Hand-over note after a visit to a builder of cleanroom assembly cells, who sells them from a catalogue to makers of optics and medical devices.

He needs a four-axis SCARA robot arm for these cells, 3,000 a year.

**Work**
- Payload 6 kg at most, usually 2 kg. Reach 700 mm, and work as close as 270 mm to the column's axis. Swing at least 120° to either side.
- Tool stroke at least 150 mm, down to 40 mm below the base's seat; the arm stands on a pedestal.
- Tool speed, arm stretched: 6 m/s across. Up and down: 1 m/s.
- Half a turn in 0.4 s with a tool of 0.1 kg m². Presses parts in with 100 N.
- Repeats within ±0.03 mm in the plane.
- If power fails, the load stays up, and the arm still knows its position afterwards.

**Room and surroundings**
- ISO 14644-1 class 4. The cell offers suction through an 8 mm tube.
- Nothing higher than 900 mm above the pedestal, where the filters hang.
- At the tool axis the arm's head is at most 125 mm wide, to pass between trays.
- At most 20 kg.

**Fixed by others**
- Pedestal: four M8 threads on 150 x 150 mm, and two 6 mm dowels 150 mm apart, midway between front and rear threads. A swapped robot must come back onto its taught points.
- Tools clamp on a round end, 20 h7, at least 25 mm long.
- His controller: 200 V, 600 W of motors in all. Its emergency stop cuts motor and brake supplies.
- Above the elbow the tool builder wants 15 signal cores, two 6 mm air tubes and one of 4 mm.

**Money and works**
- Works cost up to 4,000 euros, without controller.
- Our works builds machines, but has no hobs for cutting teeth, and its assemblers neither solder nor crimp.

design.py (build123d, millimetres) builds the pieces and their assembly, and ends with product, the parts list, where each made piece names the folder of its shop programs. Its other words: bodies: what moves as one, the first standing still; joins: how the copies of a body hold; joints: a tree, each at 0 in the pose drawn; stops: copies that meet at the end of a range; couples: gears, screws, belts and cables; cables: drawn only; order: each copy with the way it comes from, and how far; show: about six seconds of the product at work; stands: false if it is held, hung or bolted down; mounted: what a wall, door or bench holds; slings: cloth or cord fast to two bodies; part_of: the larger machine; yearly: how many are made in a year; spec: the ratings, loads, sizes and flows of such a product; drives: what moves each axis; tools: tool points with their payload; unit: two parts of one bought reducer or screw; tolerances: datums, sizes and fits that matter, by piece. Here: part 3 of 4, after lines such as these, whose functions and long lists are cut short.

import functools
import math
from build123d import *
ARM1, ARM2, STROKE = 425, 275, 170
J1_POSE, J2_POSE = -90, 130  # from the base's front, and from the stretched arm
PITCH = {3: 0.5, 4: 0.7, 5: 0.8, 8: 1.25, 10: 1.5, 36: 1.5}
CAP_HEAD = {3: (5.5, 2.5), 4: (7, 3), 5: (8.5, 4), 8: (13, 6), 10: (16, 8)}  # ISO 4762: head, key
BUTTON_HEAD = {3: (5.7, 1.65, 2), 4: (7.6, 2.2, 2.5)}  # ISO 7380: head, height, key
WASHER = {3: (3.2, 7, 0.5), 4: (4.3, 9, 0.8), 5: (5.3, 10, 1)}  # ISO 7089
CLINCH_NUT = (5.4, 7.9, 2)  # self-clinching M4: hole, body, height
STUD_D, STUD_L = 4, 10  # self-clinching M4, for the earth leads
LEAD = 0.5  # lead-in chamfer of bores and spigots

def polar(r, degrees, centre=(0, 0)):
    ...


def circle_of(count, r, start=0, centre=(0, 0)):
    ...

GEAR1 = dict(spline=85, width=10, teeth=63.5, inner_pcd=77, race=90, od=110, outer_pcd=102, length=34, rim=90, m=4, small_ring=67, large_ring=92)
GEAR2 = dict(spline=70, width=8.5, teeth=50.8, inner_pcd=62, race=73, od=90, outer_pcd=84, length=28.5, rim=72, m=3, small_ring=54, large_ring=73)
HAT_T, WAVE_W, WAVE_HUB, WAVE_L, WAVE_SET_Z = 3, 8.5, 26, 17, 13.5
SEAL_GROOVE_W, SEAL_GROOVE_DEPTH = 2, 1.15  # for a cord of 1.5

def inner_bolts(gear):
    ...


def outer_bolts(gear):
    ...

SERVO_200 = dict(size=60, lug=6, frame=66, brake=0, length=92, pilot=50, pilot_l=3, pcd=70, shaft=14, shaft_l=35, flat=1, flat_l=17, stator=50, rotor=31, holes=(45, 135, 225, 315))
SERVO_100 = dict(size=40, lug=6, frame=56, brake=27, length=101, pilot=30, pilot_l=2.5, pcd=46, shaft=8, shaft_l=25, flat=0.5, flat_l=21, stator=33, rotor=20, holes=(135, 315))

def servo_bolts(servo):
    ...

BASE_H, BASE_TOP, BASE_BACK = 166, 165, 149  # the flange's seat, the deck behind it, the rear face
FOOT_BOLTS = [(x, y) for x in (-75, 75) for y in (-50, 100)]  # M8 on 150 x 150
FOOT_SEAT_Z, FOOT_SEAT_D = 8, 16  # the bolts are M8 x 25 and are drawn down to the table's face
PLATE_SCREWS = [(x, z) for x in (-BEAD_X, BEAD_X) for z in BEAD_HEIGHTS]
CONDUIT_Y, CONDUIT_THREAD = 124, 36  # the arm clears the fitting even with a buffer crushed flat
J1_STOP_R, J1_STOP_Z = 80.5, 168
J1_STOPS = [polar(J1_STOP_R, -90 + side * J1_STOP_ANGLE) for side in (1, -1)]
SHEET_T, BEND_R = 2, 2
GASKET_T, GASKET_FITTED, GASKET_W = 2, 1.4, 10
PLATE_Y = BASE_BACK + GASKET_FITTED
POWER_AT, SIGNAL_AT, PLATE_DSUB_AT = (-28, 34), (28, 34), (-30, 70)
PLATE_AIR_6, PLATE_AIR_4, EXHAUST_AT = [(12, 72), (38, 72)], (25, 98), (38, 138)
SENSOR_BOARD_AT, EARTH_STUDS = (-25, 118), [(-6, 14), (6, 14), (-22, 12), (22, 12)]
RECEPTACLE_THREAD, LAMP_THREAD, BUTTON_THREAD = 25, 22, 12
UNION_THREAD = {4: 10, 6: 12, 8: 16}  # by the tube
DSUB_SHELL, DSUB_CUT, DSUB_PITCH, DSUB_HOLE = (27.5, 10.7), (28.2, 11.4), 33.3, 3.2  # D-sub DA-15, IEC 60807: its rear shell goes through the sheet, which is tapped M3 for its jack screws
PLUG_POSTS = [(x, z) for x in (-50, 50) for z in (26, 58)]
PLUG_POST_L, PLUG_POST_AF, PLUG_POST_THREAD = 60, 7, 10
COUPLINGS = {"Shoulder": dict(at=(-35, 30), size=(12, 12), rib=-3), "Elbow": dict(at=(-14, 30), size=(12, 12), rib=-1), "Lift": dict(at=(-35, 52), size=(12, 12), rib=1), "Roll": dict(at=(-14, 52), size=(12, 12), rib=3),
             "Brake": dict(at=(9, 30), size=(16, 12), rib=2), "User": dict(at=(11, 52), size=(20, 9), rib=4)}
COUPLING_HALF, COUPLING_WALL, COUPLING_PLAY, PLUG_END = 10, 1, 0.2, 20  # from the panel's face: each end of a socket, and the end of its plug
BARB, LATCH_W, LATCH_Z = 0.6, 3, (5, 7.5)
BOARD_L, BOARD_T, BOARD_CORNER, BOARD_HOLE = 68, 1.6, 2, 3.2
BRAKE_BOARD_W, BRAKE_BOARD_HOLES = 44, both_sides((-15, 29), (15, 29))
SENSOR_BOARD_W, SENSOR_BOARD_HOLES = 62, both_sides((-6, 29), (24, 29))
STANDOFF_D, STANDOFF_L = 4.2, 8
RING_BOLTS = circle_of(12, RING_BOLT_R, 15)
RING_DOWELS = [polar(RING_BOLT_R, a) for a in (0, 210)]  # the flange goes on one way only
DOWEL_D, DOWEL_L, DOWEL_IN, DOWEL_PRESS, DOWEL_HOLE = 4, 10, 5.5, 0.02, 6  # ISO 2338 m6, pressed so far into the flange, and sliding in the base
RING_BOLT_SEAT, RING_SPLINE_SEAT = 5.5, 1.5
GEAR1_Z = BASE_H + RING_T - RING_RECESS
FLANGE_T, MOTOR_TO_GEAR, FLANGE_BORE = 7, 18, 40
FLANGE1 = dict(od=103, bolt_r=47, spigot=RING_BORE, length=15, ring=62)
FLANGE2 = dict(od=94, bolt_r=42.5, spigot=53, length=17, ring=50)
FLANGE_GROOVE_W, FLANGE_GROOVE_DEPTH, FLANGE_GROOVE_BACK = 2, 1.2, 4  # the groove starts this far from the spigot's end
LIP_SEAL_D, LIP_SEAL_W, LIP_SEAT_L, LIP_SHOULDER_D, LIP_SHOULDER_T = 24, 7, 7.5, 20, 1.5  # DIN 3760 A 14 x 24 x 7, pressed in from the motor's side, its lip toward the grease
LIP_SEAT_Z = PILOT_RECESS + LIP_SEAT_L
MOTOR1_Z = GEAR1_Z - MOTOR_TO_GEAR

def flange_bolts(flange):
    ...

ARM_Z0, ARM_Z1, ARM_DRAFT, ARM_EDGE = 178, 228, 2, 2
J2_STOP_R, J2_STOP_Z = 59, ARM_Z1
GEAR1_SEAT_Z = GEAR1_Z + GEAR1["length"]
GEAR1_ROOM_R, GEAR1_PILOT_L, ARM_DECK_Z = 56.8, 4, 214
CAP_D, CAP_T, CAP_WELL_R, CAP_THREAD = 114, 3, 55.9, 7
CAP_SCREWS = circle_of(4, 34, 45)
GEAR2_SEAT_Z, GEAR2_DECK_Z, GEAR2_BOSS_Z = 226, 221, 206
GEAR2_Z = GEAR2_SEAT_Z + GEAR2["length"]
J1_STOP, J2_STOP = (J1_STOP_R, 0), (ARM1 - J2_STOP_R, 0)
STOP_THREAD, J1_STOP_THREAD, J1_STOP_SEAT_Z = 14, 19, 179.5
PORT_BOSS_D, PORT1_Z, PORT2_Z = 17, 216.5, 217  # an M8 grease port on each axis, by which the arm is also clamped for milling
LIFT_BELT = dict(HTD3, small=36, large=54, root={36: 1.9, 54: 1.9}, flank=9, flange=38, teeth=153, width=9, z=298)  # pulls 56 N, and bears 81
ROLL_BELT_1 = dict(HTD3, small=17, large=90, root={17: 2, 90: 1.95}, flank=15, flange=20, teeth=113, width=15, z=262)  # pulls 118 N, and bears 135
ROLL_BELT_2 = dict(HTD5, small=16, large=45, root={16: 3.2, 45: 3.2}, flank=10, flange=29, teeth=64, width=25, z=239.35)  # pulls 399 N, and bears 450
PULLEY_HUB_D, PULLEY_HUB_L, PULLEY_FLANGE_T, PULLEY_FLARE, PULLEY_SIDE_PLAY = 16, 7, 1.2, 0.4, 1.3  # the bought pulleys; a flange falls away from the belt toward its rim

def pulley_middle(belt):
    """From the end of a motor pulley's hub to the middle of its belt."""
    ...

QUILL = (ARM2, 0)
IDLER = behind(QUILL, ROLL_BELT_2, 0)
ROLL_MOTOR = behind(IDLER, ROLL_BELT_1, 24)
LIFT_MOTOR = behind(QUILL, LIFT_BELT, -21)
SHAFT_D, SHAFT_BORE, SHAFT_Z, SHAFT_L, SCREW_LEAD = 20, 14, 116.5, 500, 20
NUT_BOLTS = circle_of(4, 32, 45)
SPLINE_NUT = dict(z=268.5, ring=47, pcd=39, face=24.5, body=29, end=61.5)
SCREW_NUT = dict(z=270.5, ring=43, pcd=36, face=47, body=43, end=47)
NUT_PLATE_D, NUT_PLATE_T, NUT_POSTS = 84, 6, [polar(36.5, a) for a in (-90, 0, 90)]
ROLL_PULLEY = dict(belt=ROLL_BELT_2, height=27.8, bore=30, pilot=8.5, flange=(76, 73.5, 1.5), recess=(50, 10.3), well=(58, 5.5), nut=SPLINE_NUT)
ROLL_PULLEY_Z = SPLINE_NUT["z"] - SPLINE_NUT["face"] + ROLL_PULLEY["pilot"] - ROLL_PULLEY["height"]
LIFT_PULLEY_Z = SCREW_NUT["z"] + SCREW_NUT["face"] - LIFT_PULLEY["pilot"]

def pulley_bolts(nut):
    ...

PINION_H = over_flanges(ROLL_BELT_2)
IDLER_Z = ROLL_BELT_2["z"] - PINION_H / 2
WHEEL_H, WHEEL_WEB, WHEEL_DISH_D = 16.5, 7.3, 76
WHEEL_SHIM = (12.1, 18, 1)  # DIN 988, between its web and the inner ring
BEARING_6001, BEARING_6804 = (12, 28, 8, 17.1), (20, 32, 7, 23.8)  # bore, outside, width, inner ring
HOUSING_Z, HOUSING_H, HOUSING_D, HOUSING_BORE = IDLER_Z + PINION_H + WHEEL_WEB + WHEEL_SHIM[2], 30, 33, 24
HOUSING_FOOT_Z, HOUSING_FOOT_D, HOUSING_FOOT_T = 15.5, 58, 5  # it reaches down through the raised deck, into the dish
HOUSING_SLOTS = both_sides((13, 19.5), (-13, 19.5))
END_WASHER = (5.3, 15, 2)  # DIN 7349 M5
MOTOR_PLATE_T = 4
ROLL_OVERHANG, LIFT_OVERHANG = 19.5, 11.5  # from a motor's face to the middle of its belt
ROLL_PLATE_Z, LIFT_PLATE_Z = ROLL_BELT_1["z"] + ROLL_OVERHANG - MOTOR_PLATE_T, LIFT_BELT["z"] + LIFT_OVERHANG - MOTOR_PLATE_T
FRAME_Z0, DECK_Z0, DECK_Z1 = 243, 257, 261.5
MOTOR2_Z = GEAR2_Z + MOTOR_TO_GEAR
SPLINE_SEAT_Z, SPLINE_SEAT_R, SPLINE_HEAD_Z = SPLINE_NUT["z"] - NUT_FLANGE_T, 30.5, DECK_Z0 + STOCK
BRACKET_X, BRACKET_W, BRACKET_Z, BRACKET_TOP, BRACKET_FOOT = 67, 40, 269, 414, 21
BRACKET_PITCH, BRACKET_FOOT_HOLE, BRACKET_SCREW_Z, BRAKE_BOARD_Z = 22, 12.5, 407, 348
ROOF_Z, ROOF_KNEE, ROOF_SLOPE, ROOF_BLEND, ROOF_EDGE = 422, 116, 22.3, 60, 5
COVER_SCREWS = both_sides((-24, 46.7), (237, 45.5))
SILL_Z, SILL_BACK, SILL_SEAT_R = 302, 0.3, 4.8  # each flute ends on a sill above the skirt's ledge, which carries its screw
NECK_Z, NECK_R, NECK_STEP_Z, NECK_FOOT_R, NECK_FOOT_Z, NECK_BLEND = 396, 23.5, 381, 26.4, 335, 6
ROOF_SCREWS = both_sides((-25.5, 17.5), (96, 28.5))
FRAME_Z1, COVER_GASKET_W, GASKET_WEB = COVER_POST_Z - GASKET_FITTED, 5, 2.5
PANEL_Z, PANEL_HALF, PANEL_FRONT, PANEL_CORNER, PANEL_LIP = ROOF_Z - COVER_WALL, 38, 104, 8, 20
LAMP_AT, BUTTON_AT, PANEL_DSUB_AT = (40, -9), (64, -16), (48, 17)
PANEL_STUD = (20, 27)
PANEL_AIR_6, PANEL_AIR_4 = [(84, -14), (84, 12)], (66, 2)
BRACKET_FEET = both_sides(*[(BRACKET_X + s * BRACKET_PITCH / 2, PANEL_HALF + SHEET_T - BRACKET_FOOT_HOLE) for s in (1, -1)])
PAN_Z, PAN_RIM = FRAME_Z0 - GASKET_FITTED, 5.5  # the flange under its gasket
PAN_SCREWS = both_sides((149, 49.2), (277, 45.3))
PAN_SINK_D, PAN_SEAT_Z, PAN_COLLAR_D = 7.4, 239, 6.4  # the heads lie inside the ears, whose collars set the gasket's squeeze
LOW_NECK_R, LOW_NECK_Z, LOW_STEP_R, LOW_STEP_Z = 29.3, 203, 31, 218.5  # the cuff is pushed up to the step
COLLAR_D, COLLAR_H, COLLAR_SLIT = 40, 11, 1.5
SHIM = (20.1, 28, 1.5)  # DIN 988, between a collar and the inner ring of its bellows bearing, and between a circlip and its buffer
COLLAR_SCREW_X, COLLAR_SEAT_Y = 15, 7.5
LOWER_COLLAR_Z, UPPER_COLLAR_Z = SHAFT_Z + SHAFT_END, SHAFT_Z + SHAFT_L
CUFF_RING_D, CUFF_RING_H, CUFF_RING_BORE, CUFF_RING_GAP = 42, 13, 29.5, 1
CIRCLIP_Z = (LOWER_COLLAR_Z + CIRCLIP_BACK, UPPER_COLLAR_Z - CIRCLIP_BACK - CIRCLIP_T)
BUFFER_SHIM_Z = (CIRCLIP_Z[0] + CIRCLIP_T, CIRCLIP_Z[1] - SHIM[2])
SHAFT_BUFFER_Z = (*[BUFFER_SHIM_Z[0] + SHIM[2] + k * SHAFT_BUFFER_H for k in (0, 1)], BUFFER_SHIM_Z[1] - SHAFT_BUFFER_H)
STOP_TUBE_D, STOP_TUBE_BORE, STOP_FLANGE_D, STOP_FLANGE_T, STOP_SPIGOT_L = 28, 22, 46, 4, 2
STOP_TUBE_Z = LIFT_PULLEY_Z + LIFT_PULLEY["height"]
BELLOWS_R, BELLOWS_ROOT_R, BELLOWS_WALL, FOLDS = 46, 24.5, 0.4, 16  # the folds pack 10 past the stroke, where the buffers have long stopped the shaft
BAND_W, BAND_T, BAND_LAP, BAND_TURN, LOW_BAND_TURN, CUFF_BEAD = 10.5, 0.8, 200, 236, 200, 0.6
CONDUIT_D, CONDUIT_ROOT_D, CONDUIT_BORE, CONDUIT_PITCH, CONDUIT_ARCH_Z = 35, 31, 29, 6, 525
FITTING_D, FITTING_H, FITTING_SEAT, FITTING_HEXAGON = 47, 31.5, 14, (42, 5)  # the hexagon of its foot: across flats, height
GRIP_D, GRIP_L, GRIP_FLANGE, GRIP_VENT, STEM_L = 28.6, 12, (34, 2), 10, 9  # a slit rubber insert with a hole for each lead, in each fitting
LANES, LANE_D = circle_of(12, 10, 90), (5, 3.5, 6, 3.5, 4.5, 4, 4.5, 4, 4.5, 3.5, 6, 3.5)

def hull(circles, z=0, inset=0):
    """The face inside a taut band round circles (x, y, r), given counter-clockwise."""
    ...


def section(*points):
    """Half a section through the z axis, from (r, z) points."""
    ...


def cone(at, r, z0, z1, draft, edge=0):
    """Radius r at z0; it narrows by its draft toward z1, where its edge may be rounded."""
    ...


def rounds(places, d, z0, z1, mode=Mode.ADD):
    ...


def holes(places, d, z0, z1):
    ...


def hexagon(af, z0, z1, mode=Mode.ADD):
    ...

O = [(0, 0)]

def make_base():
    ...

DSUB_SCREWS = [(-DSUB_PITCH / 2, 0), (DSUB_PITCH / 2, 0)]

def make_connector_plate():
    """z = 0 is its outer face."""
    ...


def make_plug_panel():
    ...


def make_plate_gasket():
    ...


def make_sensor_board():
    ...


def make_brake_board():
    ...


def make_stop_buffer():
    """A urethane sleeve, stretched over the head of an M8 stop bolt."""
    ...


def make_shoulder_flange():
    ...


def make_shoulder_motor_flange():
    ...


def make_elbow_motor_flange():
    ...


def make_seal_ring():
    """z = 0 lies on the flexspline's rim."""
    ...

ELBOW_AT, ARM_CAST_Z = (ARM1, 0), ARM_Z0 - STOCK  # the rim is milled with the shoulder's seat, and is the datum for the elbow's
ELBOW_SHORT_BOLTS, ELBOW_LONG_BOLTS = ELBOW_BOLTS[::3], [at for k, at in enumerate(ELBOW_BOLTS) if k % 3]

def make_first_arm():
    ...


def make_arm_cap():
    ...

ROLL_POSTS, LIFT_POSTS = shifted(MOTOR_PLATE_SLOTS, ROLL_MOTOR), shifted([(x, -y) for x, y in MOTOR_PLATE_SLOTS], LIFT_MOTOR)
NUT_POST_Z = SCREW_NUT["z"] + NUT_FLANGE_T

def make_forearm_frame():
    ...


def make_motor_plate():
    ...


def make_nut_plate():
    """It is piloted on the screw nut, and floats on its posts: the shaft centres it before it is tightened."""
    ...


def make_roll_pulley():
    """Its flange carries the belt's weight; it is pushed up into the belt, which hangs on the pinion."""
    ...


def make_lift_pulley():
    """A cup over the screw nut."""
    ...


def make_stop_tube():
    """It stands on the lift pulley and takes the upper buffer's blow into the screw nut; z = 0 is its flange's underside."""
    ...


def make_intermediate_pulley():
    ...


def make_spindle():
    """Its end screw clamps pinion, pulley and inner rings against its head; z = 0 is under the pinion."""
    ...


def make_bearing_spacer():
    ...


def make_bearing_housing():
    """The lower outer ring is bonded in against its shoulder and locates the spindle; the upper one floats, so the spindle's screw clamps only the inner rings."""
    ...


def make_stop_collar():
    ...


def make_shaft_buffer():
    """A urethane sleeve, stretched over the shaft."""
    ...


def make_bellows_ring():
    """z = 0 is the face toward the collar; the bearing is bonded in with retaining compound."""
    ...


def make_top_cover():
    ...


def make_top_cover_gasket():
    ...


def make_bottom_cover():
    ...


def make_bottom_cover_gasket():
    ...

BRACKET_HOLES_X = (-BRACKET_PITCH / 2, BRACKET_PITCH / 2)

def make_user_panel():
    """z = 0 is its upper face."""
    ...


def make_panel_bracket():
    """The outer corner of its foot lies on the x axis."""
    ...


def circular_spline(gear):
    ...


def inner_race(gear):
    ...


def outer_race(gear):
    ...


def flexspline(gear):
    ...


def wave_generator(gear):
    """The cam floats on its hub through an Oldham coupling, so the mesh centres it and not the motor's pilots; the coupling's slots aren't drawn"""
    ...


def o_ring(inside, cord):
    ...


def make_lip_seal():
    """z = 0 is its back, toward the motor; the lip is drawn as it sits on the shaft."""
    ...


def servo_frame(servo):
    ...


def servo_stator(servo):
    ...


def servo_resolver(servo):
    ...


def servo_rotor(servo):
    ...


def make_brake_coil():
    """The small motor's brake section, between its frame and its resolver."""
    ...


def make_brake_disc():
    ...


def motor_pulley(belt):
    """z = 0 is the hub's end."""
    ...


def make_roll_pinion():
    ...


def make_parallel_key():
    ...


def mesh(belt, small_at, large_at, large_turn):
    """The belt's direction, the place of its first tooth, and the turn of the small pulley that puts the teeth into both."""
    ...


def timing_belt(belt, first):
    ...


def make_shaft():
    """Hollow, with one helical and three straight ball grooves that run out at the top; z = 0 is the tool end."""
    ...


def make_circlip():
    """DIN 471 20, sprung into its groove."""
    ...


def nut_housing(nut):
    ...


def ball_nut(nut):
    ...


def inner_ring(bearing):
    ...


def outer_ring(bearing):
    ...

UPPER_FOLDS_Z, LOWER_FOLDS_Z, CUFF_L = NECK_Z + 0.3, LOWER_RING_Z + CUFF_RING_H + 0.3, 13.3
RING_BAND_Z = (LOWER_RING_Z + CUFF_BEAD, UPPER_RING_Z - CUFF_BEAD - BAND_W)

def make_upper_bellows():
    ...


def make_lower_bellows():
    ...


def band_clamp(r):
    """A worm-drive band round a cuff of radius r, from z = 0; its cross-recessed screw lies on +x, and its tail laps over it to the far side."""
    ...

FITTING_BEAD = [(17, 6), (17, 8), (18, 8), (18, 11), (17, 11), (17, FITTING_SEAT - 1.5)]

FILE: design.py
def make_fitting_stem():
    af, height = FITTING_HEXAGON
    with BuildPart() as stem:
        revolve(section((14, -STEM_L), (CONDUIT_THREAD / 2, -STEM_L), (CONDUIT_THREAD / 2, 0), (FITTING_D / 2, 0), (FITTING_D / 2, height), (af / 2 - 1, height + 1), *FITTING_BEAD, (14, FITTING_SEAT - 1.5)), Axis.Z)
        hexagon(af, -STEM_L, FITTING_SEAT, Mode.INTERSECT)
    return stem.part


def make_fitting_swivel():
    """The ribbed nut; a ring of claws inside it catches in the conduit's second groove."""
    r, grip, claw = FITTING_D / 2, CONDUIT_D / 2 + 0.02, FITTING_SEAT + 2 * CONDUIT_PITCH
    with BuildPart() as swivel:
        revolve(section(*[(x + 0.05, z + dz) for (x, z), dz in zip(FITTING_BEAD, (0.3, -0.05, -0.05, 0.05, 0.05, 0.05))], (14, FITTING_SEAT - 1.45), (14, FITTING_SEAT), (grip, FITTING_SEAT),
                        (grip, claw - 0.4), (grip - 0.7, claw - 0.4), (grip - 0.7, claw + 0.1), (grip, claw + 0.5), (grip, FITTING_H), (r - 3.5, FITTING_H), (r, FITTING_H - 4), (r, 7.5), (r - 1.2, 6.3)), Axis.Z)
        with BuildSketch(Plane.XY.offset(10)):
            with PolarLocations(r, 16):
                Rectangle(2.6, 4.6)
        extrude(amount=FITTING_H, mode=Mode.SUBTRACT)
    return swivel.part


CONDUIT_SPAN = math.hypot(ARM1, CONDUIT_Y)
CONDUIT_ENDS = (BASE_H + FITTING_SEAT, PANEL_Z + FITTING_SEAT)


def make_conduit():
    """It rises on the z axis, arches toward +x and comes down over the elbow. Its bore is drawn smooth"""
    r, rise = CONDUIT_SPAN / 2, CONDUIT_ARCH_Z - CONDUIT_ENDS[0]
    length = rise + math.pi * r + CONDUIT_ARCH_Z - CONDUIT_ENDS[1]
    count = round(length / CONDUIT_PITCH)

    def ring(s, d):
        turn = min(max((s - rise) / r, 0), math.pi)
        way = Vector(math.sin(turn), 0, math.cos(turn))
        at = Vector(r - r * math.cos(turn), 0, CONDUIT_ARCH_Z + r * math.sin(turn)) + way * (s - rise - turn * r)
        return Wire.make_circle(d / 2, Plane(at, (0, 1, 0), way))

    ribs = [ring((k + f) * length / count, d) for k in range(count) for f, d in ((0, CONDUIT_ROOT_D), (0.2, CONDUIT_D), (0.8, CONDUIT_D))] + [ring(length, CONDUIT_ROOT_D)]
    path = Wire([Edge.make_line((0, 0, CONDUIT_ENDS[0]), (0, 0, CONDUIT_ARCH_Z)), Edge.make_three_point_arc((0, 0, CONDUIT_ARCH_Z), (r, 0, CONDUIT_ARCH_Z + r), (2 * r, 0, CONDUIT_ARCH_Z)),
                 Edge.make_line((2 * r, 0, CONDUIT_ARCH_Z), (2 * r, 0, CONDUIT_ENDS[1]))])
    skins = [Shell.make_loft(ribs, ruled=True), Shell.sweep(ring(0, CONDUIT_BORE), path)]
    ends = [Face(ring(s, CONDUIT_ROOT_D), [ring(s, CONDUIT_BORE)]) for s in (0, length)]
    return Solid(Shell([*skins[0].faces(), *skins[1].faces(), *ends])).fix()


def panel_nut(thread, af, height):
    with BuildPart() as nut:
        hexagon(af, 0, height)
        holes(O, thread, 0, height)
    return nut.part


# Panel parts: z = 0 is the panel's outer face. Lock nuts by their thread: across flats, height, pitch
PANEL_NUT = {10: (13, 3, 1), 12: (15, 2.5, 1), 16: (19, 2.5, 1), 22: (26, 2.5, 1), 25: (30, 3.5, 1.5), 36: (41, 4, 1.5)}
UNION_IN, LAMP_IN, BUTTON_IN, RECEPTACLE_IN, DSUB_IN = 13, 20, 15, 14, 9
JACK_L = 6
UNION_OUT = {4: 8, 6: 11, 8: 11}


def collar_sleeve(tube):
    """The release collar's sleeve and its barb inside the union, as (r, z) from the bottom up."""
    r, z = tube / 2 + 1, UNION_OUT[tube]
    return [(0, z - 5), (r + 0.5, z - 5), (r + 0.5, z - 3), (r, z - 3), (r, z)]


def union_body(tube):
    thread = UNION_THREAD[tube]
    with BuildPart() as body:
        hexagon(thread + 2, 0, 3)
        rounds(O, thread + 1.4, 3, UNION_OUT[tube])
        rounds(O, thread, -UNION_IN, 0)
        holes(O, tube + 0.1, -UNION_IN, UNION_OUT[tube])
        revolve(section(*collar_sleeve(tube), (0, UNION_OUT[tube])), Axis.Z, mode=Mode.SUBTRACT)
    return body.part


def union_collar(tube):
    r, z = UNION_THREAD[tube] / 2 + 0.7, UNION_OUT[tube]
    with BuildPart() as collar:
        revolve(section(*collar_sleeve(tube), (r, z), (r, z + 2.5), (r - 2.4, z + 2.5), (r - 2.4, z + 4.7), (r, z + 4.7), (r, z + 6.5), (0, z + 6.5)), Axis.Z)
        holes(O, tube + 0.1, 0, z + 7)
    return collar.part


LAMP_D, LAMP_BEZEL = 29, 13


def make_lamp_body():
    with BuildPart() as body:
        add(cone((0, 0), LAMP_D / 2, 0, LAMP_BEZEL, 1, 0.8))
        rounds(O, LAMP_THREAD, -LAMP_IN, 0)
    return body.part


def make_lamp_lens():
    with BuildPart() as lens:
        with Locations((0, 0, LAMP_BEZEL)):
            Sphere(LAMP_D / 2 - 1.2)
        split(bisect_by=Plane.XY.offset(LAMP_BEZEL))
    return lens.part


def make_button_body():
    with BuildPart() as body:
        add(cone((0, 0), 7.3, 0, 7, 1, 0.5))
        rounds(O, BUTTON_THREAD, -BUTTON_IN, 0)
    return body.part


def make_button_cap():
    with BuildPart() as cap:
        add(cone((0, 0), 5.5, 7, 12, 2, 1))
    return cap.part


def receptacle(pins, key):
    """A circular socket for one of the controller's cables; power and signal differ in key and pins, so they can't be swapped."""
    with BuildPart() as socket:
        hexagon(32, 0, 4)
        rounds(O, 28, 4, 22)
        rounds(O, RECEPTACLE_THREAD, -RECEPTACLE_IN, 0)
        holes(O, 23, 8, 22)
        rounds(pins, 1.2, 8, 17)
        with Locations((0, 11.5, 15)):
            Box(key, 2.5, 14)
    return socket.part


def make_dsub():
    with BuildPart() as dsub:
        with BuildSketch():
            RectangleRounded(39.2, 12.5, 1)
        extrude(amount=1)
        with BuildSketch():
            Trapezoid(25.2, 8, 80)
            fillet(vertices(), 2.2)
        extrude(amount=6.5)
        with BuildSketch():
            Trapezoid(*DSUB_SHELL, 80)
            fillet(vertices(), 2.5)
        extrude(amount=-DSUB_IN)
        holes([(2.74 * (k - 3.5), -1.4) for k in range(8)] + [(2.74 * (k - 3), 1.4) for k in range(7)], 1.2, 3, 7)
        holes(DSUB_SCREWS, DSUB_HOLE, 0, 1)
    return dsub.part


def barb(plane, root, z0, z1, width):
    """A ramp that rises from the face at root: square at z0, where it catches, and running out at z1."""
    with BuildSketch(plane) as ramp:
        Polygon((root - 0.2, z0), (root + BARB, z0), (root, z1), (root - 0.2, z1), align=None)
    extrude(ramp.sketch, width / 2, both=True)


def harness_socket(coupling):
    """It snaps into the plug panel from the wires' side, by two sprung wings; z = 0 is the panel's face toward the plug."""
    (w, h), wall = coupling["size"], COUPLING_WALL
    with BuildPart() as socket:
        Box(w, h, 2 * COUPLING_HALF)
        with Locations((0, 0, -SHEET_T - wall)):
            Box(w + 4 * wall, h, 2 * wall)
        with Locations((0, 0, COUPLING_HALF)):
            Box(w - 2 * wall, h - 2 * wall, 2 * (COUPLING_HALF - wall), mode=Mode.SUBTRACT)
        with Locations((coupling["rib"], wall - h / 2, COUPLING_HALF / 2)):
            Box(wall, 2 * wall, COUPLING_HALF)
        with Locations((0, h / 2, sum(LATCH_Z) / 2)):
            Box(LATCH_W + COUPLING_PLAY, 3 * wall, LATCH_Z[1] - LATCH_Z[0], mode=Mode.SUBTRACT)
        for turn in (0, 180):
            barb(Plane.XZ.rotated((0, 0, turn)), w / 2, 0.05, 4, LATCH_W)
    return socket.part


def harness_plug(coupling):
    """The barb on its latch catches in the socket's window; a thumb on the latch's tail frees it."""
    (w, h), wall = [side - 2 * COUPLING_WALL - COUPLING_PLAY for side in coupling["size"]], COUPLING_WALL
    with BuildPart() as plug:
        with Locations((0, 0, (wall + PLUG_END) / 2)):
            Box(w, h, PLUG_END - wall)
        with Locations((coupling["rib"], -h / 2, 0)):
            Box(wall + COUPLING_PLAY, 2 * wall + COUPLING_PLAY, 2 * COUPLING_HALF + wall, mode=Mode.SUBTRACT)
        with BuildSketch(Plane.XY.offset(3 * wall)):
            with Locations((0, h / 2)):
                Rectangle(LATCH_W + wall, 4 * wall)
                Rectangle(LATCH_W, 2 * wall, mode=Mode.SUBTRACT)
        extrude(amount=PLUG_END, mode=Mode.SUBTRACT)
        barb(Plane.YZ, h / 2, LATCH_Z[1] - 0.1, LATCH_Z[0] + 0.1, LATCH_W)
    return plug.part


def make_plug_post():
    up = (Align.CENTER, Align.CENTER, Align.MIN)
    with BuildPart() as standoff:
        Cylinder(0.59 * PLUG_POST_AF, PLUG_POST_L, align=up)
        chamfer(standoff.edges().filter_by(GeomType.CIRCLE), 0.08 * PLUG_POST_AF)  # turned ends, which cut the hexagon's corners
        with BuildSketch():
            RegularPolygon(PLUG_POST_AF / 2, 6, major_radius=False, rotation=30)
        extrude(amount=PLUG_POST_L, mode=Mode.INTERSECT)
        with Locations((0, 0, 0), (0, 0, PLUG_POST_L - PLUG_POST_THREAD)):
            Cylinder(STUD_D / 2, PLUG_POST_THREAD, align=up, mode=Mode.SUBTRACT)
    return standoff.part


EARTH_LUG_T, EARTH_BARREL = 0.8, (-14, 0, 1.8)  # the mouth of its crimp barrel


def make_earth_terminal():
    with BuildPart() as terminal:
        extrude(hull([(0, 0, 4), (EARTH_BARREL[0] + 2, 0, 1.5)]), EARTH_LUG_T, dir=(0, 0, 1))
        add(Solid.make_cylinder(1.7, 6, Plane(EARTH_BARREL, z_dir=(1, 0, 0))))
        holes(O, WASHER[4][0], 0, EARTH_LUG_T)
    return terminal.part


def make_harness_grommet():
    """The fitting's bore squeezes it shut on each lead, so that neither pull nor twist reaches a plug; the exhaust draws through its middle. Its holes are drawn as the leads stretch them"""
    with BuildPart() as grommet:
        rounds(O, GRIP_FLANGE[0], -GRIP_FLANGE[1], 0)
        rounds(O, GRIP_D, 0, GRIP_L)
        for at, d in [((0, 0), GRIP_VENT), *zip(LANES, LANE_D)]:
            holes([at], d, -GRIP_FLANGE[1], GRIP_L)
    return grommet.part


def make_jack_screw():
    with BuildPart() as jack:
        hexagon(4.7, 0, 5)
        rounds(O, 3, -JACK_L, 0)
        holes(O, 2.4, 1, 5)
    return jack.part


# ======================================================================== Bought: fasteners

def shank(m, length, z=0):
    return [(0, -length), (m / 2 - 0.6 * PITCH[m], -length), (m / 2, 0.6 * PITCH[m] - length), (m / 2, z)]


@functools.cache
def cap_screw(m, length):
    head, key = CAP_HEAD[m]
    with BuildPart() as screw:
        revolve(section(*shank(m, length), (head / 2, 0), (head / 2, 0.9 * m), (head / 2 - 0.1 * m, m), (0, m)), Axis.Z)
        hexagon(key, 0.45 * m, m, Mode.SUBTRACT)
    return screw.part

@functools.cache
def button_screw(m, length):
    head, height, key = BUTTON_HEAD[m]
    with BuildPart() as screw:
        revolve(section(*shank(m, length), (head / 2, 0), (head / 2, 0.15 * height), (0.4 * head, 0.6 * height), (0.22 * head, height), (0, height)), Axis.Z)
        hexagon(key, 0.35 * height, height, Mode.SUBTRACT)
    return screw.part


def countersunk_screw(length):
    with BuildPart() as screw:
        revolve(section(*shank(3, length, -1.86), (3.36, 0), (0, 0)), Axis.Z)
        hexagon(2, -1.3, 0, Mode.SUBTRACT)
    return screw.part


@functools.cache
def set_screw(m, length):
    with BuildPart() as screw:
        revolve(section(*shank(m, length), (0, 0)), Axis.Z)
        hexagon(m / 2, -m / 2, 0, Mode.SUBTRACT)
    return screw.part


def make_dowel():
    with BuildPart() as dowel:
        rounds(O, DOWEL_D, 0, DOWEL_L)
        chamfer(dowel.edges().filter_by(GeomType.CIRCLE), 0.1 * DOWEL_D)
    return dowel.part


def make_clinch_nut():
    hole, body, height = CLINCH_NUT
    with BuildPart() as nut:
        rounds(O, body, 0, height)
        rounds(O, hole, -0.9, 0)
        holes(O, 4, -0.9, height)
    return nut.part


def make_stud():
    with BuildPart() as stud:
        revolve(section((0, 0), (STUD_D / 2, 0), (STUD_D / 2, STUD_L - LEAD), (STUD_D / 2 - LEAD, STUD_L), (0, STUD_L)), Axis.Z)
    return stud.part


def make_insert_nut():
    """ISO 10511 M4."""
    with BuildPart() as nut:
        hexagon(7, 0, 3.2)
        add(cone((0, 0), 3.3, 3.2, 5, 15))
        holes(O, 4, 0, 5)
    return nut.part


def washer(inside, outside, t):
    with BuildPart() as part:
        rounds(O, outside, 0, t)
        holes(O, inside, 0, t)
    return part.part

# ======================================================================== Places

FLIP = Rot(180, 0, 0)
ARM = Rot(0, 0, J1_POSE - 90)
FOREARM = ARM * Pos(ARM1, 0) * Rot(0, 0, J2_POSE)
SHAFT = FOREARM * Pos(*QUILL)
SHOULDER_GEAR, SHOULDER_MOTOR = Pos(0, 0, GEAR1_Z), Pos(0, 0, MOTOR1_Z) * Rot(0, 0, 90)  # its leads point to the rear
SHOULDER_WAVE = SHOULDER_MOTOR * Pos(0, 0, MOTOR_TO_GEAR)
ELBOW_HAT, ELBOW_MOTOR = ARM * Pos(ARM1, 0, GEAR2_Z) * FLIP, FOREARM * Pos(0, 0, MOTOR2_Z) * FLIP
ELBOW_GEAR = ELBOW_MOTOR * Pos(0, 0, MOTOR_TO_GEAR)
PLATE = Pos(0, PLATE_Y + SHEET_T, 0) * Rot(90, 0, 0)
PANEL = FOREARM * Pos(0, 0, PANEL_Z)
BRACKETS = [FOREARM * Pos(BRACKET_X, 0, BRACKET_Z) * Rot(0, 0, turn) * Pos(0, -PANEL_HALF - SHEET_T) for turn in (0, 180)]
PLUG_FACE = PLATE * Pos(0, 0, 2 * SHEET_T + PLUG_POST_L)
COUPLED = {name: PLUG_FACE * Pos(*coupling["at"]) for name, coupling in COUPLINGS.items()}
STUDS = [*[PLATE * Pos(*at) * Rot(0, 0, turn) for at, turn in zip(EARTH_STUDS, (-90, -90, 0, 180))], PANEL * Pos(*PANEL_STUD) * Rot(0, 180, 0)]
EARTHS = [stud * Pos(0, 0, SHEET_T) for stud in STUDS]
SENSOR_BOARD = PLATE * Pos(*SENSOR_BOARD_AT, STANDOFF_L)
BRAKE_BOARD = BRACKETS[0] * Pos(0, STANDOFF_L, BRAKE_BOARD_Z - BRACKET_Z) * Rot(-90, 0, 180)
BOARDS = [(SENSOR_BOARD, SENSOR_BOARD_HOLES), (BRAKE_BOARD, BRAKE_BOARD_HOLES)]
STOP_BOLTS = [*[Pos(*at, J1_STOP_Z) for at in J1_STOPS], ARM * Pos(*J2_STOP, J2_STOP_Z)]
GREASE_PORTS = [ARM * Pos(0, 0, PORT1_Z), ARM * Pos(*ELBOW_AT, PORT2_Z) * FLIP]

LIFT_WAY, LIFT_FIRST, LIFT_TURN = mesh(LIFT_BELT, LIFT_MOTOR, QUILL, 0)
ROLL_WAY_2, ROLL_FIRST_2, IDLER_TURN = mesh(ROLL_BELT_2, IDLER, QUILL, 0)
ROLL_WAY_1, ROLL_FIRST_1, ROLL_TURN = mesh(ROLL_BELT_1, ROLL_MOTOR, IDLER, IDLER_TURN)
MOTOR_PLATES = [FOREARM * Pos(*LIFT_MOTOR, LIFT_PLATE_Z + MOTOR_PLATE_T) * FLIP, FOREARM * Pos(*ROLL_MOTOR, ROLL_PLATE_Z)]
MOTOR_FACES = [FOREARM * Pos(*at, z + MOTOR_PLATE_T) for at, z in ((LIFT_MOTOR, LIFT_PLATE_Z), (ROLL_MOTOR, ROLL_PLATE_Z))]
SMALL_MOTORS = [face * Rot(0, 0, turn) * FLIP for face, turn in zip(MOTOR_FACES, (90, 180))]  # the lift's sockets point over the roll motor, whose own point to the elbow
SMALL_ROTORS = [face * Rot(0, 0, turn) * FLIP for face, turn in zip(MOTOR_FACES, (LIFT_TURN, ROLL_TURN))]
MOTOR_PULLEYS = [SMALL_ROTORS[0] * Pos(0, 0, LIFT_OVERHANG + pulley_middle(LIFT_BELT)) * FLIP, SMALL_ROTORS[1] * Pos(0, 0, ROLL_OVERHANG - pulley_middle(ROLL_BELT_1))]
SPINDLE = FOREARM * Pos(*IDLER, IDLER_Z) * Rot(0, 0, IDLER_TURN)
KEYED, HOUSING = SPINDLE * Rot(0, 0, -90), FOREARM * Pos(*IDLER, HOUSING_Z)
IDLER_BEARINGS = [HOUSING, HOUSING * Pos(0, 0, HOUSING_H - BEARING_6001[2])]
SPLINE_NUT_AT, SCREW_NUT_AT = SHAFT * Pos(0, 0, SPLINE_NUT["z"]) * FLIP, SHAFT * Pos(0, 0, SCREW_NUT["z"])

COLLARS = [SHAFT * Pos(0, 0, z) for z in (LOWER_COLLAR_Z, UPPER_COLLAR_Z - COLLAR_H)]
SHIMS = [COLLARS[0] * Pos(0, 0, COLLAR_H), COLLARS[1] * FLIP]
CUFF_RINGS = [shim * Pos(0, 0, CUFF_RING_GAP) for shim in SHIMS]
CUFF_BEARINGS = [shim * Pos(0, 0, SHIM[2]) for shim in SHIMS]
RING_BANDS = [SHAFT * Pos(0, 0, z) * Rot(0, 0, BAND_TURN) for z in RING_BAND_Z]
LOW_NECK_BAND, NECK_BAND = [SHAFT * Pos(0, 0, z) * Rot(0, 0, turn) for z, turn in ((LOW_NECK_Z + 3, LOW_BAND_TURN), (NECK_Z - 1.5 - BAND_W, BAND_TURN))]
FITTINGS = [Pos(0, CONDUIT_Y, BASE_H), PANEL]


def conduit_way(shoulder=0):
    """The conduit's arch points from the base's fitting to the elbow."""
    x, y = polar(ARM1, J1_POSE - 90 + shoulder)
    return math.degrees(math.atan2(y - CONDUIT_Y, x)) % 360


CONDUIT = Pos(0, CONDUIT_Y) * Rot(0, 0, conduit_way())
GROMMETS = [CONDUIT * Pos(x, 0, z - STEM_L) for x, z in ((0, BASE_H), (CONDUIT_SPAN, PANEL_Z))]


def on_plate(at):
    return PLATE * Pos(*at) * Rot(0, 180, 0)


def lock_nut(place, thread):
    return place * Pos(0, 0, -SHEET_T - PANEL_NUT[thread][1])


RECEPTACLES = [on_plate(POWER_AT), on_plate(SIGNAL_AT)]
DSUBS = [on_plate(PLATE_DSUB_AT), PANEL * Pos(*PANEL_DSUB_AT)]
UNIONS_6 = [*[on_plate(at) for at in PLATE_AIR_6], *[PANEL * Pos(*at) for at in PANEL_AIR_6]]
UNIONS_4 = [on_plate(PLATE_AIR_4), PANEL * Pos(*PANEL_AIR_4)]
EXHAUST, LAMP, BUTTON = on_plate(EXHAUST_AT), PANEL * Pos(*LAMP_AT), PANEL * Pos(*BUTTON_AT)


def spots(frame, places, z, turn=Pos()):
    return [frame * Pos(x, y, z) * turn for x, y in places]


def set_screws(hub, z, servo, length):
    """One on the shaft's flat, the other a quarter turn on."""
    r = servo["shaft"] / 2
    return [hub * Pos(r - servo["flat"] + length, 0, z) * Rot(0, 90, 0), hub * Pos(0, r + length, z) * Rot(-90, 0, 0)]


def over_washers(places, m):
    return [place * Pos(0, 0, WASHER[m][2]) for place in places]


WAVE_SET_SCREWS = set_screws(SHOULDER_WAVE, WAVE_SET_Z, SERVO_200, 6) + set_screws(ELBOW_GEAR, WAVE_SET_Z, SERVO_200, 6)
PULLEY_SET_SCREWS = [place for hub in MOTOR_PULLEYS for place in set_screws(hub, PULLEY_HUB_L / 2, SERVO_100, 4)]
COLLAR_SCREWS = [collar * Pos(COLLAR_SCREW_X, COLLAR_SEAT_Y, COLLAR_H / 2) * Rot(-90, 0, 0) for collar in COLLARS]
LONG_WASHERS, SHORT_WASHERS = spots(ARM, ELBOW_LONG_BOLTS, GEAR2_BOSS_Z, FLIP), spots(ARM, ELBOW_SHORT_BOLTS, GEAR2_DECK_Z, FLIP)
PLATE_WASHERS = spots(FOREARM, LIFT_POSTS, LIFT_PLATE_Z + MOTOR_PLATE_T) + spots(FOREARM, ROLL_POSTS, ROLL_PLATE_Z + MOTOR_PLATE_T)
HOUSING_WASHERS = spots(HOUSING, HOUSING_SLOTS, HOUSING_FOOT_Z + HOUSING_FOOT_T)
NUT_SCREWS = spots(SHAFT, NUT_BOLTS, SPLINE_HEAD_Z, FLIP) + spots(SHAFT, NUT_BOLTS, NUT_POST_Z + NUT_PLATE_T)
PULLEY_SCREWS = spots(SHAFT, pulley_bolts(SPLINE_NUT), ROLL_PULLEY_Z + ROLL_PULLEY["recess"][1], FLIP) + spots(SHAFT, pulley_bolts(SCREW_NUT), STOP_TUBE_Z + STOP_FLANGE_T)
PANEL_SCREWS = [bracket * Pos(x, 0, BRACKET_SCREW_Z - BRACKET_Z) * Rot(90, 0, 0) for bracket in BRACKETS for x in BRACKET_HOLES_X]
CLINCH_NUTS = [*[screw * Pos(0, 0, -2 * SHEET_T) * FLIP for screw in PANEL_SCREWS], *spots(PANEL, ROOF_SCREWS, -SHEET_T, FLIP)]
COVER_WASHERS, PAN_WASHERS = spots(FOREARM, COVER_SCREWS, SILL_Z), spots(FOREARM, PAN_SCREWS, PAN_SEAT_Z, FLIP)
SQUEEZE = (GASKET_T - GASKET_FITTED) / 2  # a gasket is drawn so far into each of its faces

if __name__ == "__main__":
    m3_washer, m4_washer, shim = [washer(*size) for size in (WASHER[3], WASHER[4], SHIM)]
    big_frame, big_stator, big_resolver, big_rotor = [part(SERVO_200) for part in (servo_frame, servo_stator, servo_resolver, servo_rotor)]
    small_frame, small_stator, small_resolver, small_rotor = [part(SERVO_100) for part in (servo_frame, servo_stator, servo_resolver, servo_rotor)]
    brake_coil, brake_disc, motor_plate, bracket = make_brake_coil(), make_brake_disc(), make_motor_plate(), make_panel_bracket()
    buffer, shaft_buffer, collar, cuff_ring, ring_band = make_stop_buffer(), make_shaft_buffer(), make_stop_collar(), make_bellows_ring(), band_clamp(CUFF_RING_D / 2 + BELLOWS_WALL)
    stem, swivel, grommet, dsub, jack_screw = make_fitting_stem(), make_fitting_swivel(), make_harness_grommet(), make_dsub(), make_jack_screw()
    stud, earth_terminal, earth_nut, clinch_nut, circlip = make_stud(), make_earth_terminal(), make_insert_nut(), make_clinch_nut(), make_circlip()
    union_4, union_6, collar_4, collar_6 = union_body(4), union_body(6), union_collar(4), union_collar(6)
    nuts = {thread: panel_nut(thread, *sizes[:2]) for thread, sizes in PANEL_NUT.items()}
    inner_6001, outer_6001, inner_6804, outer_6804 = [ring(size) for size in (BEARING_6001, BEARING_6804) for ring in (inner_ring, outer_ring)]
    standoff, spline_seal, pilot_seal, cap_fixing = washer(3, STANDOFF_D, STANDOFF_L), o_ring(GEAR1["small_ring"], 1), o_ring(SERVO_200["pilot"], 1.5), countersunk_screw(8)
    dowel, lip_seal, plug_post = make_dowel(), make_lip_seal(), make_plug_post()

    assembly = Compound(children=[
        Pos() * make_base(),  # Base-1
        *[place * cap_screw(8, FOOT_SEAT_Z) for place in spots(Pos(), FOOT_BOLTS, FOOT_SEAT_Z)],  # Foot bolt
        *[place * cap_screw(8, 10) for place in STOP_BOLTS],  # Stop bolt
        *[place * buffer for place in STOP_BOLTS],  # Stop buffer
        PLATE * Pos(0, 0, SHEET_T - SQUEEZE) * make_plate_gasket(),  # Plate gasket-1
        PLATE * make_connector_plate(),  # Connector plate-1
        *[on_plate(at) * button_screw(4, 10) for at in PLATE_SCREWS],  # Connector plate screw
        RECEPTACLES[0] * receptacle(circle_of(12, 8) + circle_of(6, 4) + O, 2.5),  # Power receptacle-1
        RECEPTACLES[1] * receptacle(circle_of(9, 7) + circle_of(3, 2.5), 5),  # Signal receptacle-1
        *[lock_nut(place, RECEPTACLE_THREAD) * nuts[RECEPTACLE_THREAD] for place in RECEPTACLES],  # Receptacle nut
        EXHAUST * union_body(8),  # Exhaust union-1
        EXHAUST * union_collar(8),  # Exhaust union collar-1
        lock_nut(EXHAUST, UNION_THREAD[8]) * nuts[UNION_THREAD[8]],  # Exhaust union nut-1
        *[place * stud for place in STUDS],  # Earth stud
        *[place * earth_terminal for place in EARTHS],  # Earth terminal
        *[place * Pos(0, 0, EARTH_LUG_T) * earth_nut for place in EARTHS],  # Earth nut
        *[place * stud for place in spots(PLATE, PLUG_POSTS, 0)],  # Plug panel stud
        *[place * plug_post for place in spots(PLATE, PLUG_POSTS, SHEET_T)],  # Plug panel standoff
        PLUG_FACE * Pos(0, 0, -SHEET_T) * make_plug_panel(),  # Plug panel-1
        *[place * button_screw(4, 8) for place in spots(PLUG_FACE, PLUG_POSTS, 0)],  # Plug panel screw
        COUPLED["Shoulder"] * harness_socket(COUPLINGS["Shoulder"]),  # Shoulder lead socket-1
        COUPLED["Shoulder"] * harness_plug(COUPLINGS["Shoulder"]),  # Shoulder lead plug-1
        COUPLED["Elbow"] * harness_socket(COUPLINGS["Elbow"]),  # Elbow lead socket-1
        COUPLED["Elbow"] * harness_plug(COUPLINGS["Elbow"]),  # Elbow lead plug-1
        COUPLED["Lift"] * harness_socket(COUPLINGS["Lift"]),  # Lift lead socket-1
        COUPLED["Lift"] * harness_plug(COUPLINGS["Lift"]),  # Lift lead plug-1
        COUPLED["Roll"] * harness_socket(COUPLINGS["Roll"]),  # Roll lead socket-1
        COUPLED["Roll"] * harness_plug(COUPLINGS["Roll"]),  # Roll lead plug-1
        COUPLED["Brake"] * harness_socket(COUPLINGS["Brake"]),  # Brake lead socket-1
        COUPLED["Brake"] * harness_plug(COUPLINGS["Brake"]),  # Brake lead plug-1
        COUPLED["User"] * harness_socket(COUPLINGS["User"]),  # User lead socket-1
        COUPLED["User"] * harness_plug(COUPLINGS["User"]),  # User lead plug-1
        SENSOR_BOARD * make_sensor_board(),  # Sensor board-1
        BRAKE_BOARD * make_brake_board(),  # Brake board-1
        *[place * standoff for board, places in BOARDS for place in spots(board, places, -STANDOFF_L)],  # Board standoff
        *[place * button_screw(3, 6) for board, places in BOARDS for place in spots(board, places, BOARD_T)],  # Board screw

        Pos(0, 0, BASE_H) * make_shoulder_flange(),  # Shoulder flange-1
        *[place * cap_screw(4, 12) for place in spots(Pos(), RING_BOLTS, BASE_H + RING_BOLT_SEAT)],  # Shoulder flange screw
        *[place * dowel for place in spots(Pos(), RING_DOWELS, BASE_H + DOWEL_IN - DOWEL_L)],  # Shoulder dowel
        SHOULDER_GEAR * circular_spline(GEAR1),  # Shoulder circular spline-1
        SHOULDER_GEAR * inner_race(GEAR1),  # Shoulder bearing inner ring-1
        ARM * SHOULDER_GEAR * outer_race(GEAR1),  # Shoulder bearing outer ring-1
        ARM * SHOULDER_GEAR * flexspline(GEAR1),  # Shoulder flexspline-1
        SHOULDER_WAVE * wave_generator(GEAR1),  # Shoulder wave generator-1
        *[SHOULDER_GEAR * Pos(0, 0, z) * spline_seal for z in (0.375, GEAR1["width"] - 0.375)],  # Shoulder spline O-ring
        Pos(0, 0, GEAR1_SEAT_Z + SEAL_GROOVE_DEPTH / 2) * o_ring(GEAR1["large_ring"], 1.5),  # Shoulder arm O-ring-1
        Pos(0, 0, GEAR1_SEAT_Z) * make_seal_ring(),  # Shoulder seal ring-1
        *[place * cap_screw(4, 25) for place in spots(Pos(), inner_bolts(GEAR1), BASE_H + RING_SPLINE_SEAT, FLIP)],  # Shoulder spline screw
        *[place * cap_screw(4, 25) for place in spots(ARM, outer_bolts(GEAR1), ARM_DECK_Z)],  # Shoulder arm screw
        SHOULDER_MOTOR * make_shoulder_motor_flange(),  # Shoulder motor flange-1
        SHOULDER_MOTOR * Pos(0, 0, FLANGE1["length"] - FLANGE_GROOVE_BACK + FLANGE_GROOVE_W / 2) * o_ring(FLANGE1["ring"], 1.5),  # Shoulder motor O-ring-1
        *[place * cap_screw(4, 16) for motor, flange in ((SHOULDER_MOTOR, FLANGE1), (ELBOW_MOTOR, FLANGE2)) for place in spots(motor, flange_bolts(flange), 0, FLIP)],  # Motor flange screw
        *[place * Pos(0, 0, SEAL_GROOVE_DEPTH / 2) * pilot_seal for place in (SHOULDER_MOTOR, ELBOW_MOTOR)],  # Motor pilot O-ring
        *[place * Pos(0, 0, LIP_SEAT_Z - LIP_SEAL_W) * lip_seal for place in (SHOULDER_MOTOR, ELBOW_MOTOR)],  # Motor shaft seal
        *[place * big_frame for place in (SHOULDER_MOTOR, ELBOW_MOTOR)],  # Arm motor housing
        *[place * big_stator for place in (SHOULDER_MOTOR, ELBOW_MOTOR)],  # Arm motor stator
        *[place * big_rotor for place in (SHOULDER_MOTOR, ELBOW_MOTOR)],  # Arm motor rotor
        *[place * big_resolver for place in (SHOULDER_MOTOR, ELBOW_MOTOR)],  # Arm motor resolver
        *[place * cap_screw(4, 12) for motor in (SHOULDER_MOTOR, ELBOW_MOTOR) for place in spots(motor, servo_bolts(SERVO_200), -SERVO_200["lug"], FLIP)],  # Arm motor screw
        *[place * set_screw(4, 6) for place in WAVE_SET_SCREWS],  # Wave generator set screw with thread lock

        ARM * make_first_arm(),  # First arm-1
        *[place * cap_screw(8, 10) for place in GREASE_PORTS],  # Grease port screw with sealant
        ARM * Pos(0, 0, ARM_Z1 - CAP_T) * make_arm_cap(),  # Arm cap-1
        *[place * cap_fixing for place in spots(ARM, CAP_SCREWS, ARM_Z1 - 0.04)],  # Arm cap screw
        ARM * Pos(*J1_STOP, J1_STOP_SEAT_Z) * FLIP * cap_screw(10, 16),  # Arm stop bolt-1

        ELBOW_HAT * flexspline(GEAR2),  # Elbow flexspline-1
        ELBOW_HAT * outer_race(GEAR2),  # Elbow bearing outer ring-1
        ELBOW_GEAR * inner_race(GEAR2),  # Elbow bearing inner ring-1
        ELBOW_GEAR * circular_spline(GEAR2),  # Elbow circular spline-1
        ELBOW_GEAR * wave_generator(GEAR2),  # Elbow wave generator-1
        ARM * Pos(ARM1, 0, GEAR2_SEAT_Z - SEAL_GROOVE_DEPTH / 2) * o_ring(GEAR2["large_ring"], 1.5),  # Elbow arm O-ring-1
        ELBOW_GEAR * Pos(0, 0, 0.375) * o_ring(GEAR2["small_ring"], 1),  # Elbow spline O-ring-1
        *[place * m3_washer for place in LONG_WASHERS + SHORT_WASHERS],  # Elbow washer
        *[place * cap_screw(3, 32) for place in over_washers(LONG_WASHERS, 3)],  # Elbow long screw
        *[place * cap_screw(3, 12) for place in over_washers(SHORT_WASHERS, 3)],  # Elbow short screw
        *[place * cap_screw(3, 28) for place in spots(FOREARM, inner_bolts(GEAR2), DECK_Z1)],  # Elbow spline screw
        ELBOW_MOTOR * make_elbow_motor_flange(),  # Elbow motor flange-1
        ELBOW_MOTOR * Pos(0, 0, FLANGE2["length"] - FLANGE_GROOVE_BACK + FLANGE_GROOVE_W / 2) * o_ring(FLANGE2["ring"], 1.5),  # Elbow motor O-ring-1

        FOREARM * make_forearm_frame(),  # Forearm frame-1
        *[place * motor_plate for place in MOTOR_PLATES],  # Motor plate
        *[place * m4_washer for place in PLATE_WASHERS + HOUSING_WASHERS],  # Slot washer
        *[place * cap_screw(4, 12) for place in over_washers(PLATE_WASHERS + HOUSING_WASHERS, 4)],  # Tensioning screw
        *[place * small_frame for place in SMALL_MOTORS],  # Shaft motor housing
        *[place * small_stator for place in SMALL_MOTORS],  # Shaft motor stator
        *[place * small_rotor for place in SMALL_ROTORS],  # Shaft motor rotor
        *[place * small_resolver for place in SMALL_MOTORS],  # Shaft motor resolver
        *[place * cap_screw(4, 10) for motor in SMALL_MOTORS for place in spots(motor, servo_bolts(SERVO_100), -SERVO_100["lug"], FLIP)],  # Shaft motor screw
        *[place * brake_coil for place in SMALL_MOTORS],  # Brake coil
        *[place * brake_disc for place in SMALL_ROTORS],  # Brake disc
        MOTOR_PULLEYS[0] * motor_pulley(LIFT_BELT),  # Lift motor pulley-1
        MOTOR_PULLEYS[1] * motor_pulley(ROLL_BELT_1),  # Roll motor pulley-1
        *[place * set_screw(3, 4) for place in PULLEY_SET_SCREWS],  # Pulley set screw with thread lock
        FOREARM * Pos(*LIFT_MOTOR, LIFT_BELT["z"]) * Rot(0, 0, LIFT_WAY) * timing_belt(LIFT_BELT, LIFT_FIRST),  # Lift belt-1
        FOREARM * Pos(*ROLL_MOTOR, ROLL_BELT_1["z"]) * Rot(0, 0, ROLL_WAY_1) * timing_belt(ROLL_BELT_1, ROLL_FIRST_1),  # First roll belt-1
        FOREARM * Pos(*IDLER, ROLL_BELT_2["z"]) * Rot(0, 0, ROLL_WAY_2) * timing_belt(ROLL_BELT_2, ROLL_FIRST_2),  # Second roll belt-1
        HOUSING * make_bearing_housing(),  # Bearing housing-1
        *[place * inner_6001 for place in IDLER_BEARINGS],  # Spindle bearing inner ring
        *[place * outer_6001 for place in IDLER_BEARINGS],  # Spindle bearing outer ring
        HOUSING * Pos(0, 0, BEARING_6001[2]) * make_bearing_spacer(),  # Bearing spacer-1
        KEYED * make_spindle(),  # Spindle-1
        KEYED * make_parallel_key(),  # Spindle key-1
        SPINDLE * make_roll_pinion(),  # Roll pinion-1
        SPINDLE * Pos(0, 0, PINION_H) * make_intermediate_pulley(),  # Intermediate pulley-1
        SPINDLE * Pos(0, 0, PINION_H + WHEEL_WEB) * washer(*WHEEL_SHIM),  # Spindle shim-1
        HOUSING * Pos(0, 0, HOUSING_H) * washer(*END_WASHER),  # Spindle washer-1
        HOUSING * Pos(0, 0, HOUSING_H + END_WASHER[2]) * cap_screw(5, 10),  # Spindle screw with thread lock-1

        SHAFT * Pos(0, 0, SHAFT_Z) * make_shaft(),  # Shaft-1
        SPLINE_NUT_AT * nut_housing(SPLINE_NUT),  # Spline nut bearing-1
        SPLINE_NUT_AT * ball_nut(SPLINE_NUT),  # Spline nut-1
        SCREW_NUT_AT * nut_housing(SCREW_NUT),  # Screw nut bearing-1
        SCREW_NUT_AT * ball_nut(SCREW_NUT),  # Screw nut-1
        *[place * cap_screw(4, 12) for place in NUT_SCREWS],  # Nut flange screw
        SHAFT * Pos(0, 0, NUT_POST_Z) * make_nut_plate(),  # Nut plate-1
        *[place * cap_screw(4, 12) for place in spots(SHAFT, NUT_POSTS, NUT_POST_Z + NUT_PLATE_T)],  # Nut plate screw
        SHAFT * Pos(0, 0, ROLL_PULLEY_Z) * make_roll_pulley(),  # Roll pulley-1
        SHAFT * Pos(0, 0, LIFT_PULLEY_Z) * make_lift_pulley(),  # Lift pulley-1
        SHAFT * Pos(0, 0, STOP_TUBE_Z) * make_stop_tube(),  # Stop tube-1
        *[place * cap_screw(4, 16) for place in PULLEY_SCREWS],  # Pulley screw with thread lock

        *[place * bracket for place in BRACKETS],  # Panel bracket
        *[place * cap_screw(4, 10) for place in spots(FOREARM, BRACKET_FEET, BRACKET_Z + SHEET_T)],  # Bracket screw
        PANEL * make_user_panel(),  # User panel-1
        *[place * clinch_nut for place in CLINCH_NUTS],  # Clinch nut
        *[place * button_screw(4, 6) for place in PANEL_SCREWS],  # Panel screw
        LAMP * make_lamp_body(),  # Lamp-1
        LAMP * make_lamp_lens(),  # Lamp lens-1
        lock_nut(LAMP, LAMP_THREAD) * nuts[LAMP_THREAD],  # Lamp nut-1
        BUTTON * make_button_body(),  # Brake release switch-1
        BUTTON * make_button_cap(),  # Brake release button-1
        lock_nut(BUTTON, BUTTON_THREAD) * nuts[BUTTON_THREAD],  # Switch nut-1
        *[place * dsub for place in DSUBS],  # User connector
        *[place * jack_screw for at in DSUBS for place in spots(at, DSUB_SCREWS, 1)],  # Jack screw
        *[place * union_6 for place in UNIONS_6],  # Air union 6 mm
        *[place * collar_6 for place in UNIONS_6[0::2]],  # Blue union collar 6 mm
        *[place * collar_6 for place in UNIONS_6[1::2]],  # White union collar 6 mm
        *[lock_nut(place, UNION_THREAD[6]) * nuts[UNION_THREAD[6]] for place in UNIONS_6],  # Union nut M12
        *[place * union_4 for place in UNIONS_4],  # Air union 4 mm
        *[place * collar_4 for place in UNIONS_4],  # Blue union collar 4 mm
        *[lock_nut(place, UNION_THREAD[4]) * nuts[UNION_THREAD[4]] for place in UNIONS_4],  # Union nut M10
        *[place * stem for place in FITTINGS],  # Conduit fitting
        *[place * swivel for place in FITTINGS],  # Conduit swivel nut
        *[place * grommet for place in GROMMETS],  # Harness clamp grommet
        lock_nut(PANEL, CONDUIT_THREAD) * nuts[CONDUIT_THREAD],  # Fitting lock nut-1
        CONDUIT * make_conduit(),  # Conduit-1

        FOREARM * Pos(0, 0, FRAME_Z1 - SQUEEZE) * make_top_cover_gasket(),  # Top cover gasket-1
        FOREARM * make_top_cover(),  # Top cover-1
        *[place * m4_washer for place in COVER_WASHERS],  # Cover washer
        *[place * cap_screw(4, 14) for place in over_washers(COVER_WASHERS, 4)],  # Cover screw
        *[place * button_screw(4, 8) for place in spots(FOREARM, ROOF_SCREWS, ROOF_Z)],  # Roof screw
        FOREARM * Pos(0, 0, PAN_Z - SQUEEZE) * make_bottom_cover_gasket(),  # Bottom cover gasket-1
        FOREARM * make_bottom_cover(),  # Bottom cover-1
        *[place * m3_washer for place in PAN_WASHERS],  # Bottom cover washer
        *[place * cap_screw(3, 12) for place in over_washers(PAN_WASHERS, 3)],  # Bottom cover screw
        *[place * collar for place in COLLARS],  # Stop collar
        *[place * cap_screw(4, 16) for place in COLLAR_SCREWS],  # Collar screw with thread lock
        *[SHAFT * Pos(0, 0, z) * circlip for z in CIRCLIP_Z],  # Shaft circlip
        *[place * shim for place in SHIMS + [SHAFT * Pos(0, 0, z) for z in BUFFER_SHIM_Z]],  # Shim ring
        *[SHAFT * Pos(0, 0, z) * shaft_buffer for z in SHAFT_BUFFER_Z],  # Shaft buffer
        *[place * inner_6804 for place in CUFF_BEARINGS],  # Bellows bearing inner ring
        *[place * outer_6804 for place in CUFF_BEARINGS],  # Bellows bearing outer ring
        *[place * cuff_ring for place in CUFF_RINGS],  # Bellows ring
        SHAFT * Pos(0, 0, LOWER_FOLDS_Z) * make_lower_bellows(),  # Lower bellows-1
        SHAFT * Pos(0, 0, UPPER_FOLDS_Z) * make_upper_bellows(),  # Upper bellows-1
        *[place * ring_band for place in RING_BANDS],  # Ring band clamp
        LOW_NECK_BAND * band_clamp(LOW_NECK_R + BELLOWS_WALL),  # Lower band clamp-1
        NECK_BAND * band_clamp(NECK_R + BELLOWS_WALL),  # Upper band clamp-1
    ])


# ======================================================================== Product

def point(place, x=0, y=0, z=0):
    return [round(v, 3) for v in (place * Pos(x, y, z)).position]


def way(place, x=0, y=0, z=0):
    return [round(v, 5) for v in ((place * Pos(x, y, z)).position - place.position).normalized()]


def copies(name, last, first=1):
    return [f"{name}-{k}" for k in range(first, last + 1)]


def each(k, *names):
    return [f"{name}-{k}" for name in names]


def made(folder, material, finish):
    return {"folder": folder, "material": material, "finish": finish}


def bought(name, material, finish, grams, *threads, **more):
    return {"bought": name, "material": material, "finish": finish, "grams": grams, **({"threads": list(threads)} if threads else {}), **more}


def tapped(places, m, z0, z1):
    return [{"male": False, "d": m, "pitch": PITCH[m], "from": [x, y, z0], "to": [x, y, z1]} for x, y in places]


def tapped_across(m, z, r0, r1):
    return [{"male": False, "d": m, "pitch": PITCH[m], "from": [r1 * x, r1 * y, z], "to": [r0 * x, r0 * y, z]} for x, y in ((1, 0), (0, 1))]


def barrel(thread, length):
    return {"male": True, "d": thread, "pitch": PANEL_NUT[thread][2], "from": [0, 0, 0], "to": [0, 0, -length]}


def bought_nut(thread, material, finish, grams):
    _, height, pitch = PANEL_NUT[thread]
    return bought(f"lock nut M{thread} x {pitch}", material, finish, grams, {"male": False, "d": thread, "pitch": pitch, "from": [0, 0, 0], "to": [0, 0, height]})


def reducer_pieces(joint, name, gear, grams):
    hat = gear["length"] - HAT_T
    threads = [[], tapped(inner_bolts(gear), gear["m"], gear["width"], hat - 1), tapped(outer_bolts(gear), gear["m"], hat, gear["width"] + 1.5), [], tapped_across(4, WAVE_SET_Z, SERVO_200["shaft"] / 2, WAVE_HUB / 2)]
    parts = ("circular spline", "bearing inner ring", "bearing outer ring", "flexspline", "wave generator")
    return {f"{joint} {part}": bought(name, "steel", "steel", g, *t) for part, g, t in zip(parts, grams, threads)}


def servo_pieces(kind, name, grams):
    parts = (("housing", "aluminium", "black paint"), ("stator", "steel", "copper"), ("rotor", "steel", "steel"), ("resolver", "PBT", "black plastic"))
    return {f"{kind} motor {part}": bought(name, material, finish, g) for (part, material, finish), g in zip(parts, grams)}


def belt_piece(belt, grams):
    return bought(f"timing belt {belt['teeth'] * belt['pitch']}-{belt['pitch']}M-{belt['width']}, {belt['pitch']} mm pitch, glass cord", "rubber", "black rubber", grams)


def pulley_piece(belt, grams):
    return bought(f"flanged timing pulley 3M, {belt['small']} teeth, bore 8", "aluminium", "aluminium", grams, *tapped_across(3, PULLEY_HUB_L / 2, SERVO_100["shaft"] / 2, PULLEY_HUB_D / 2))
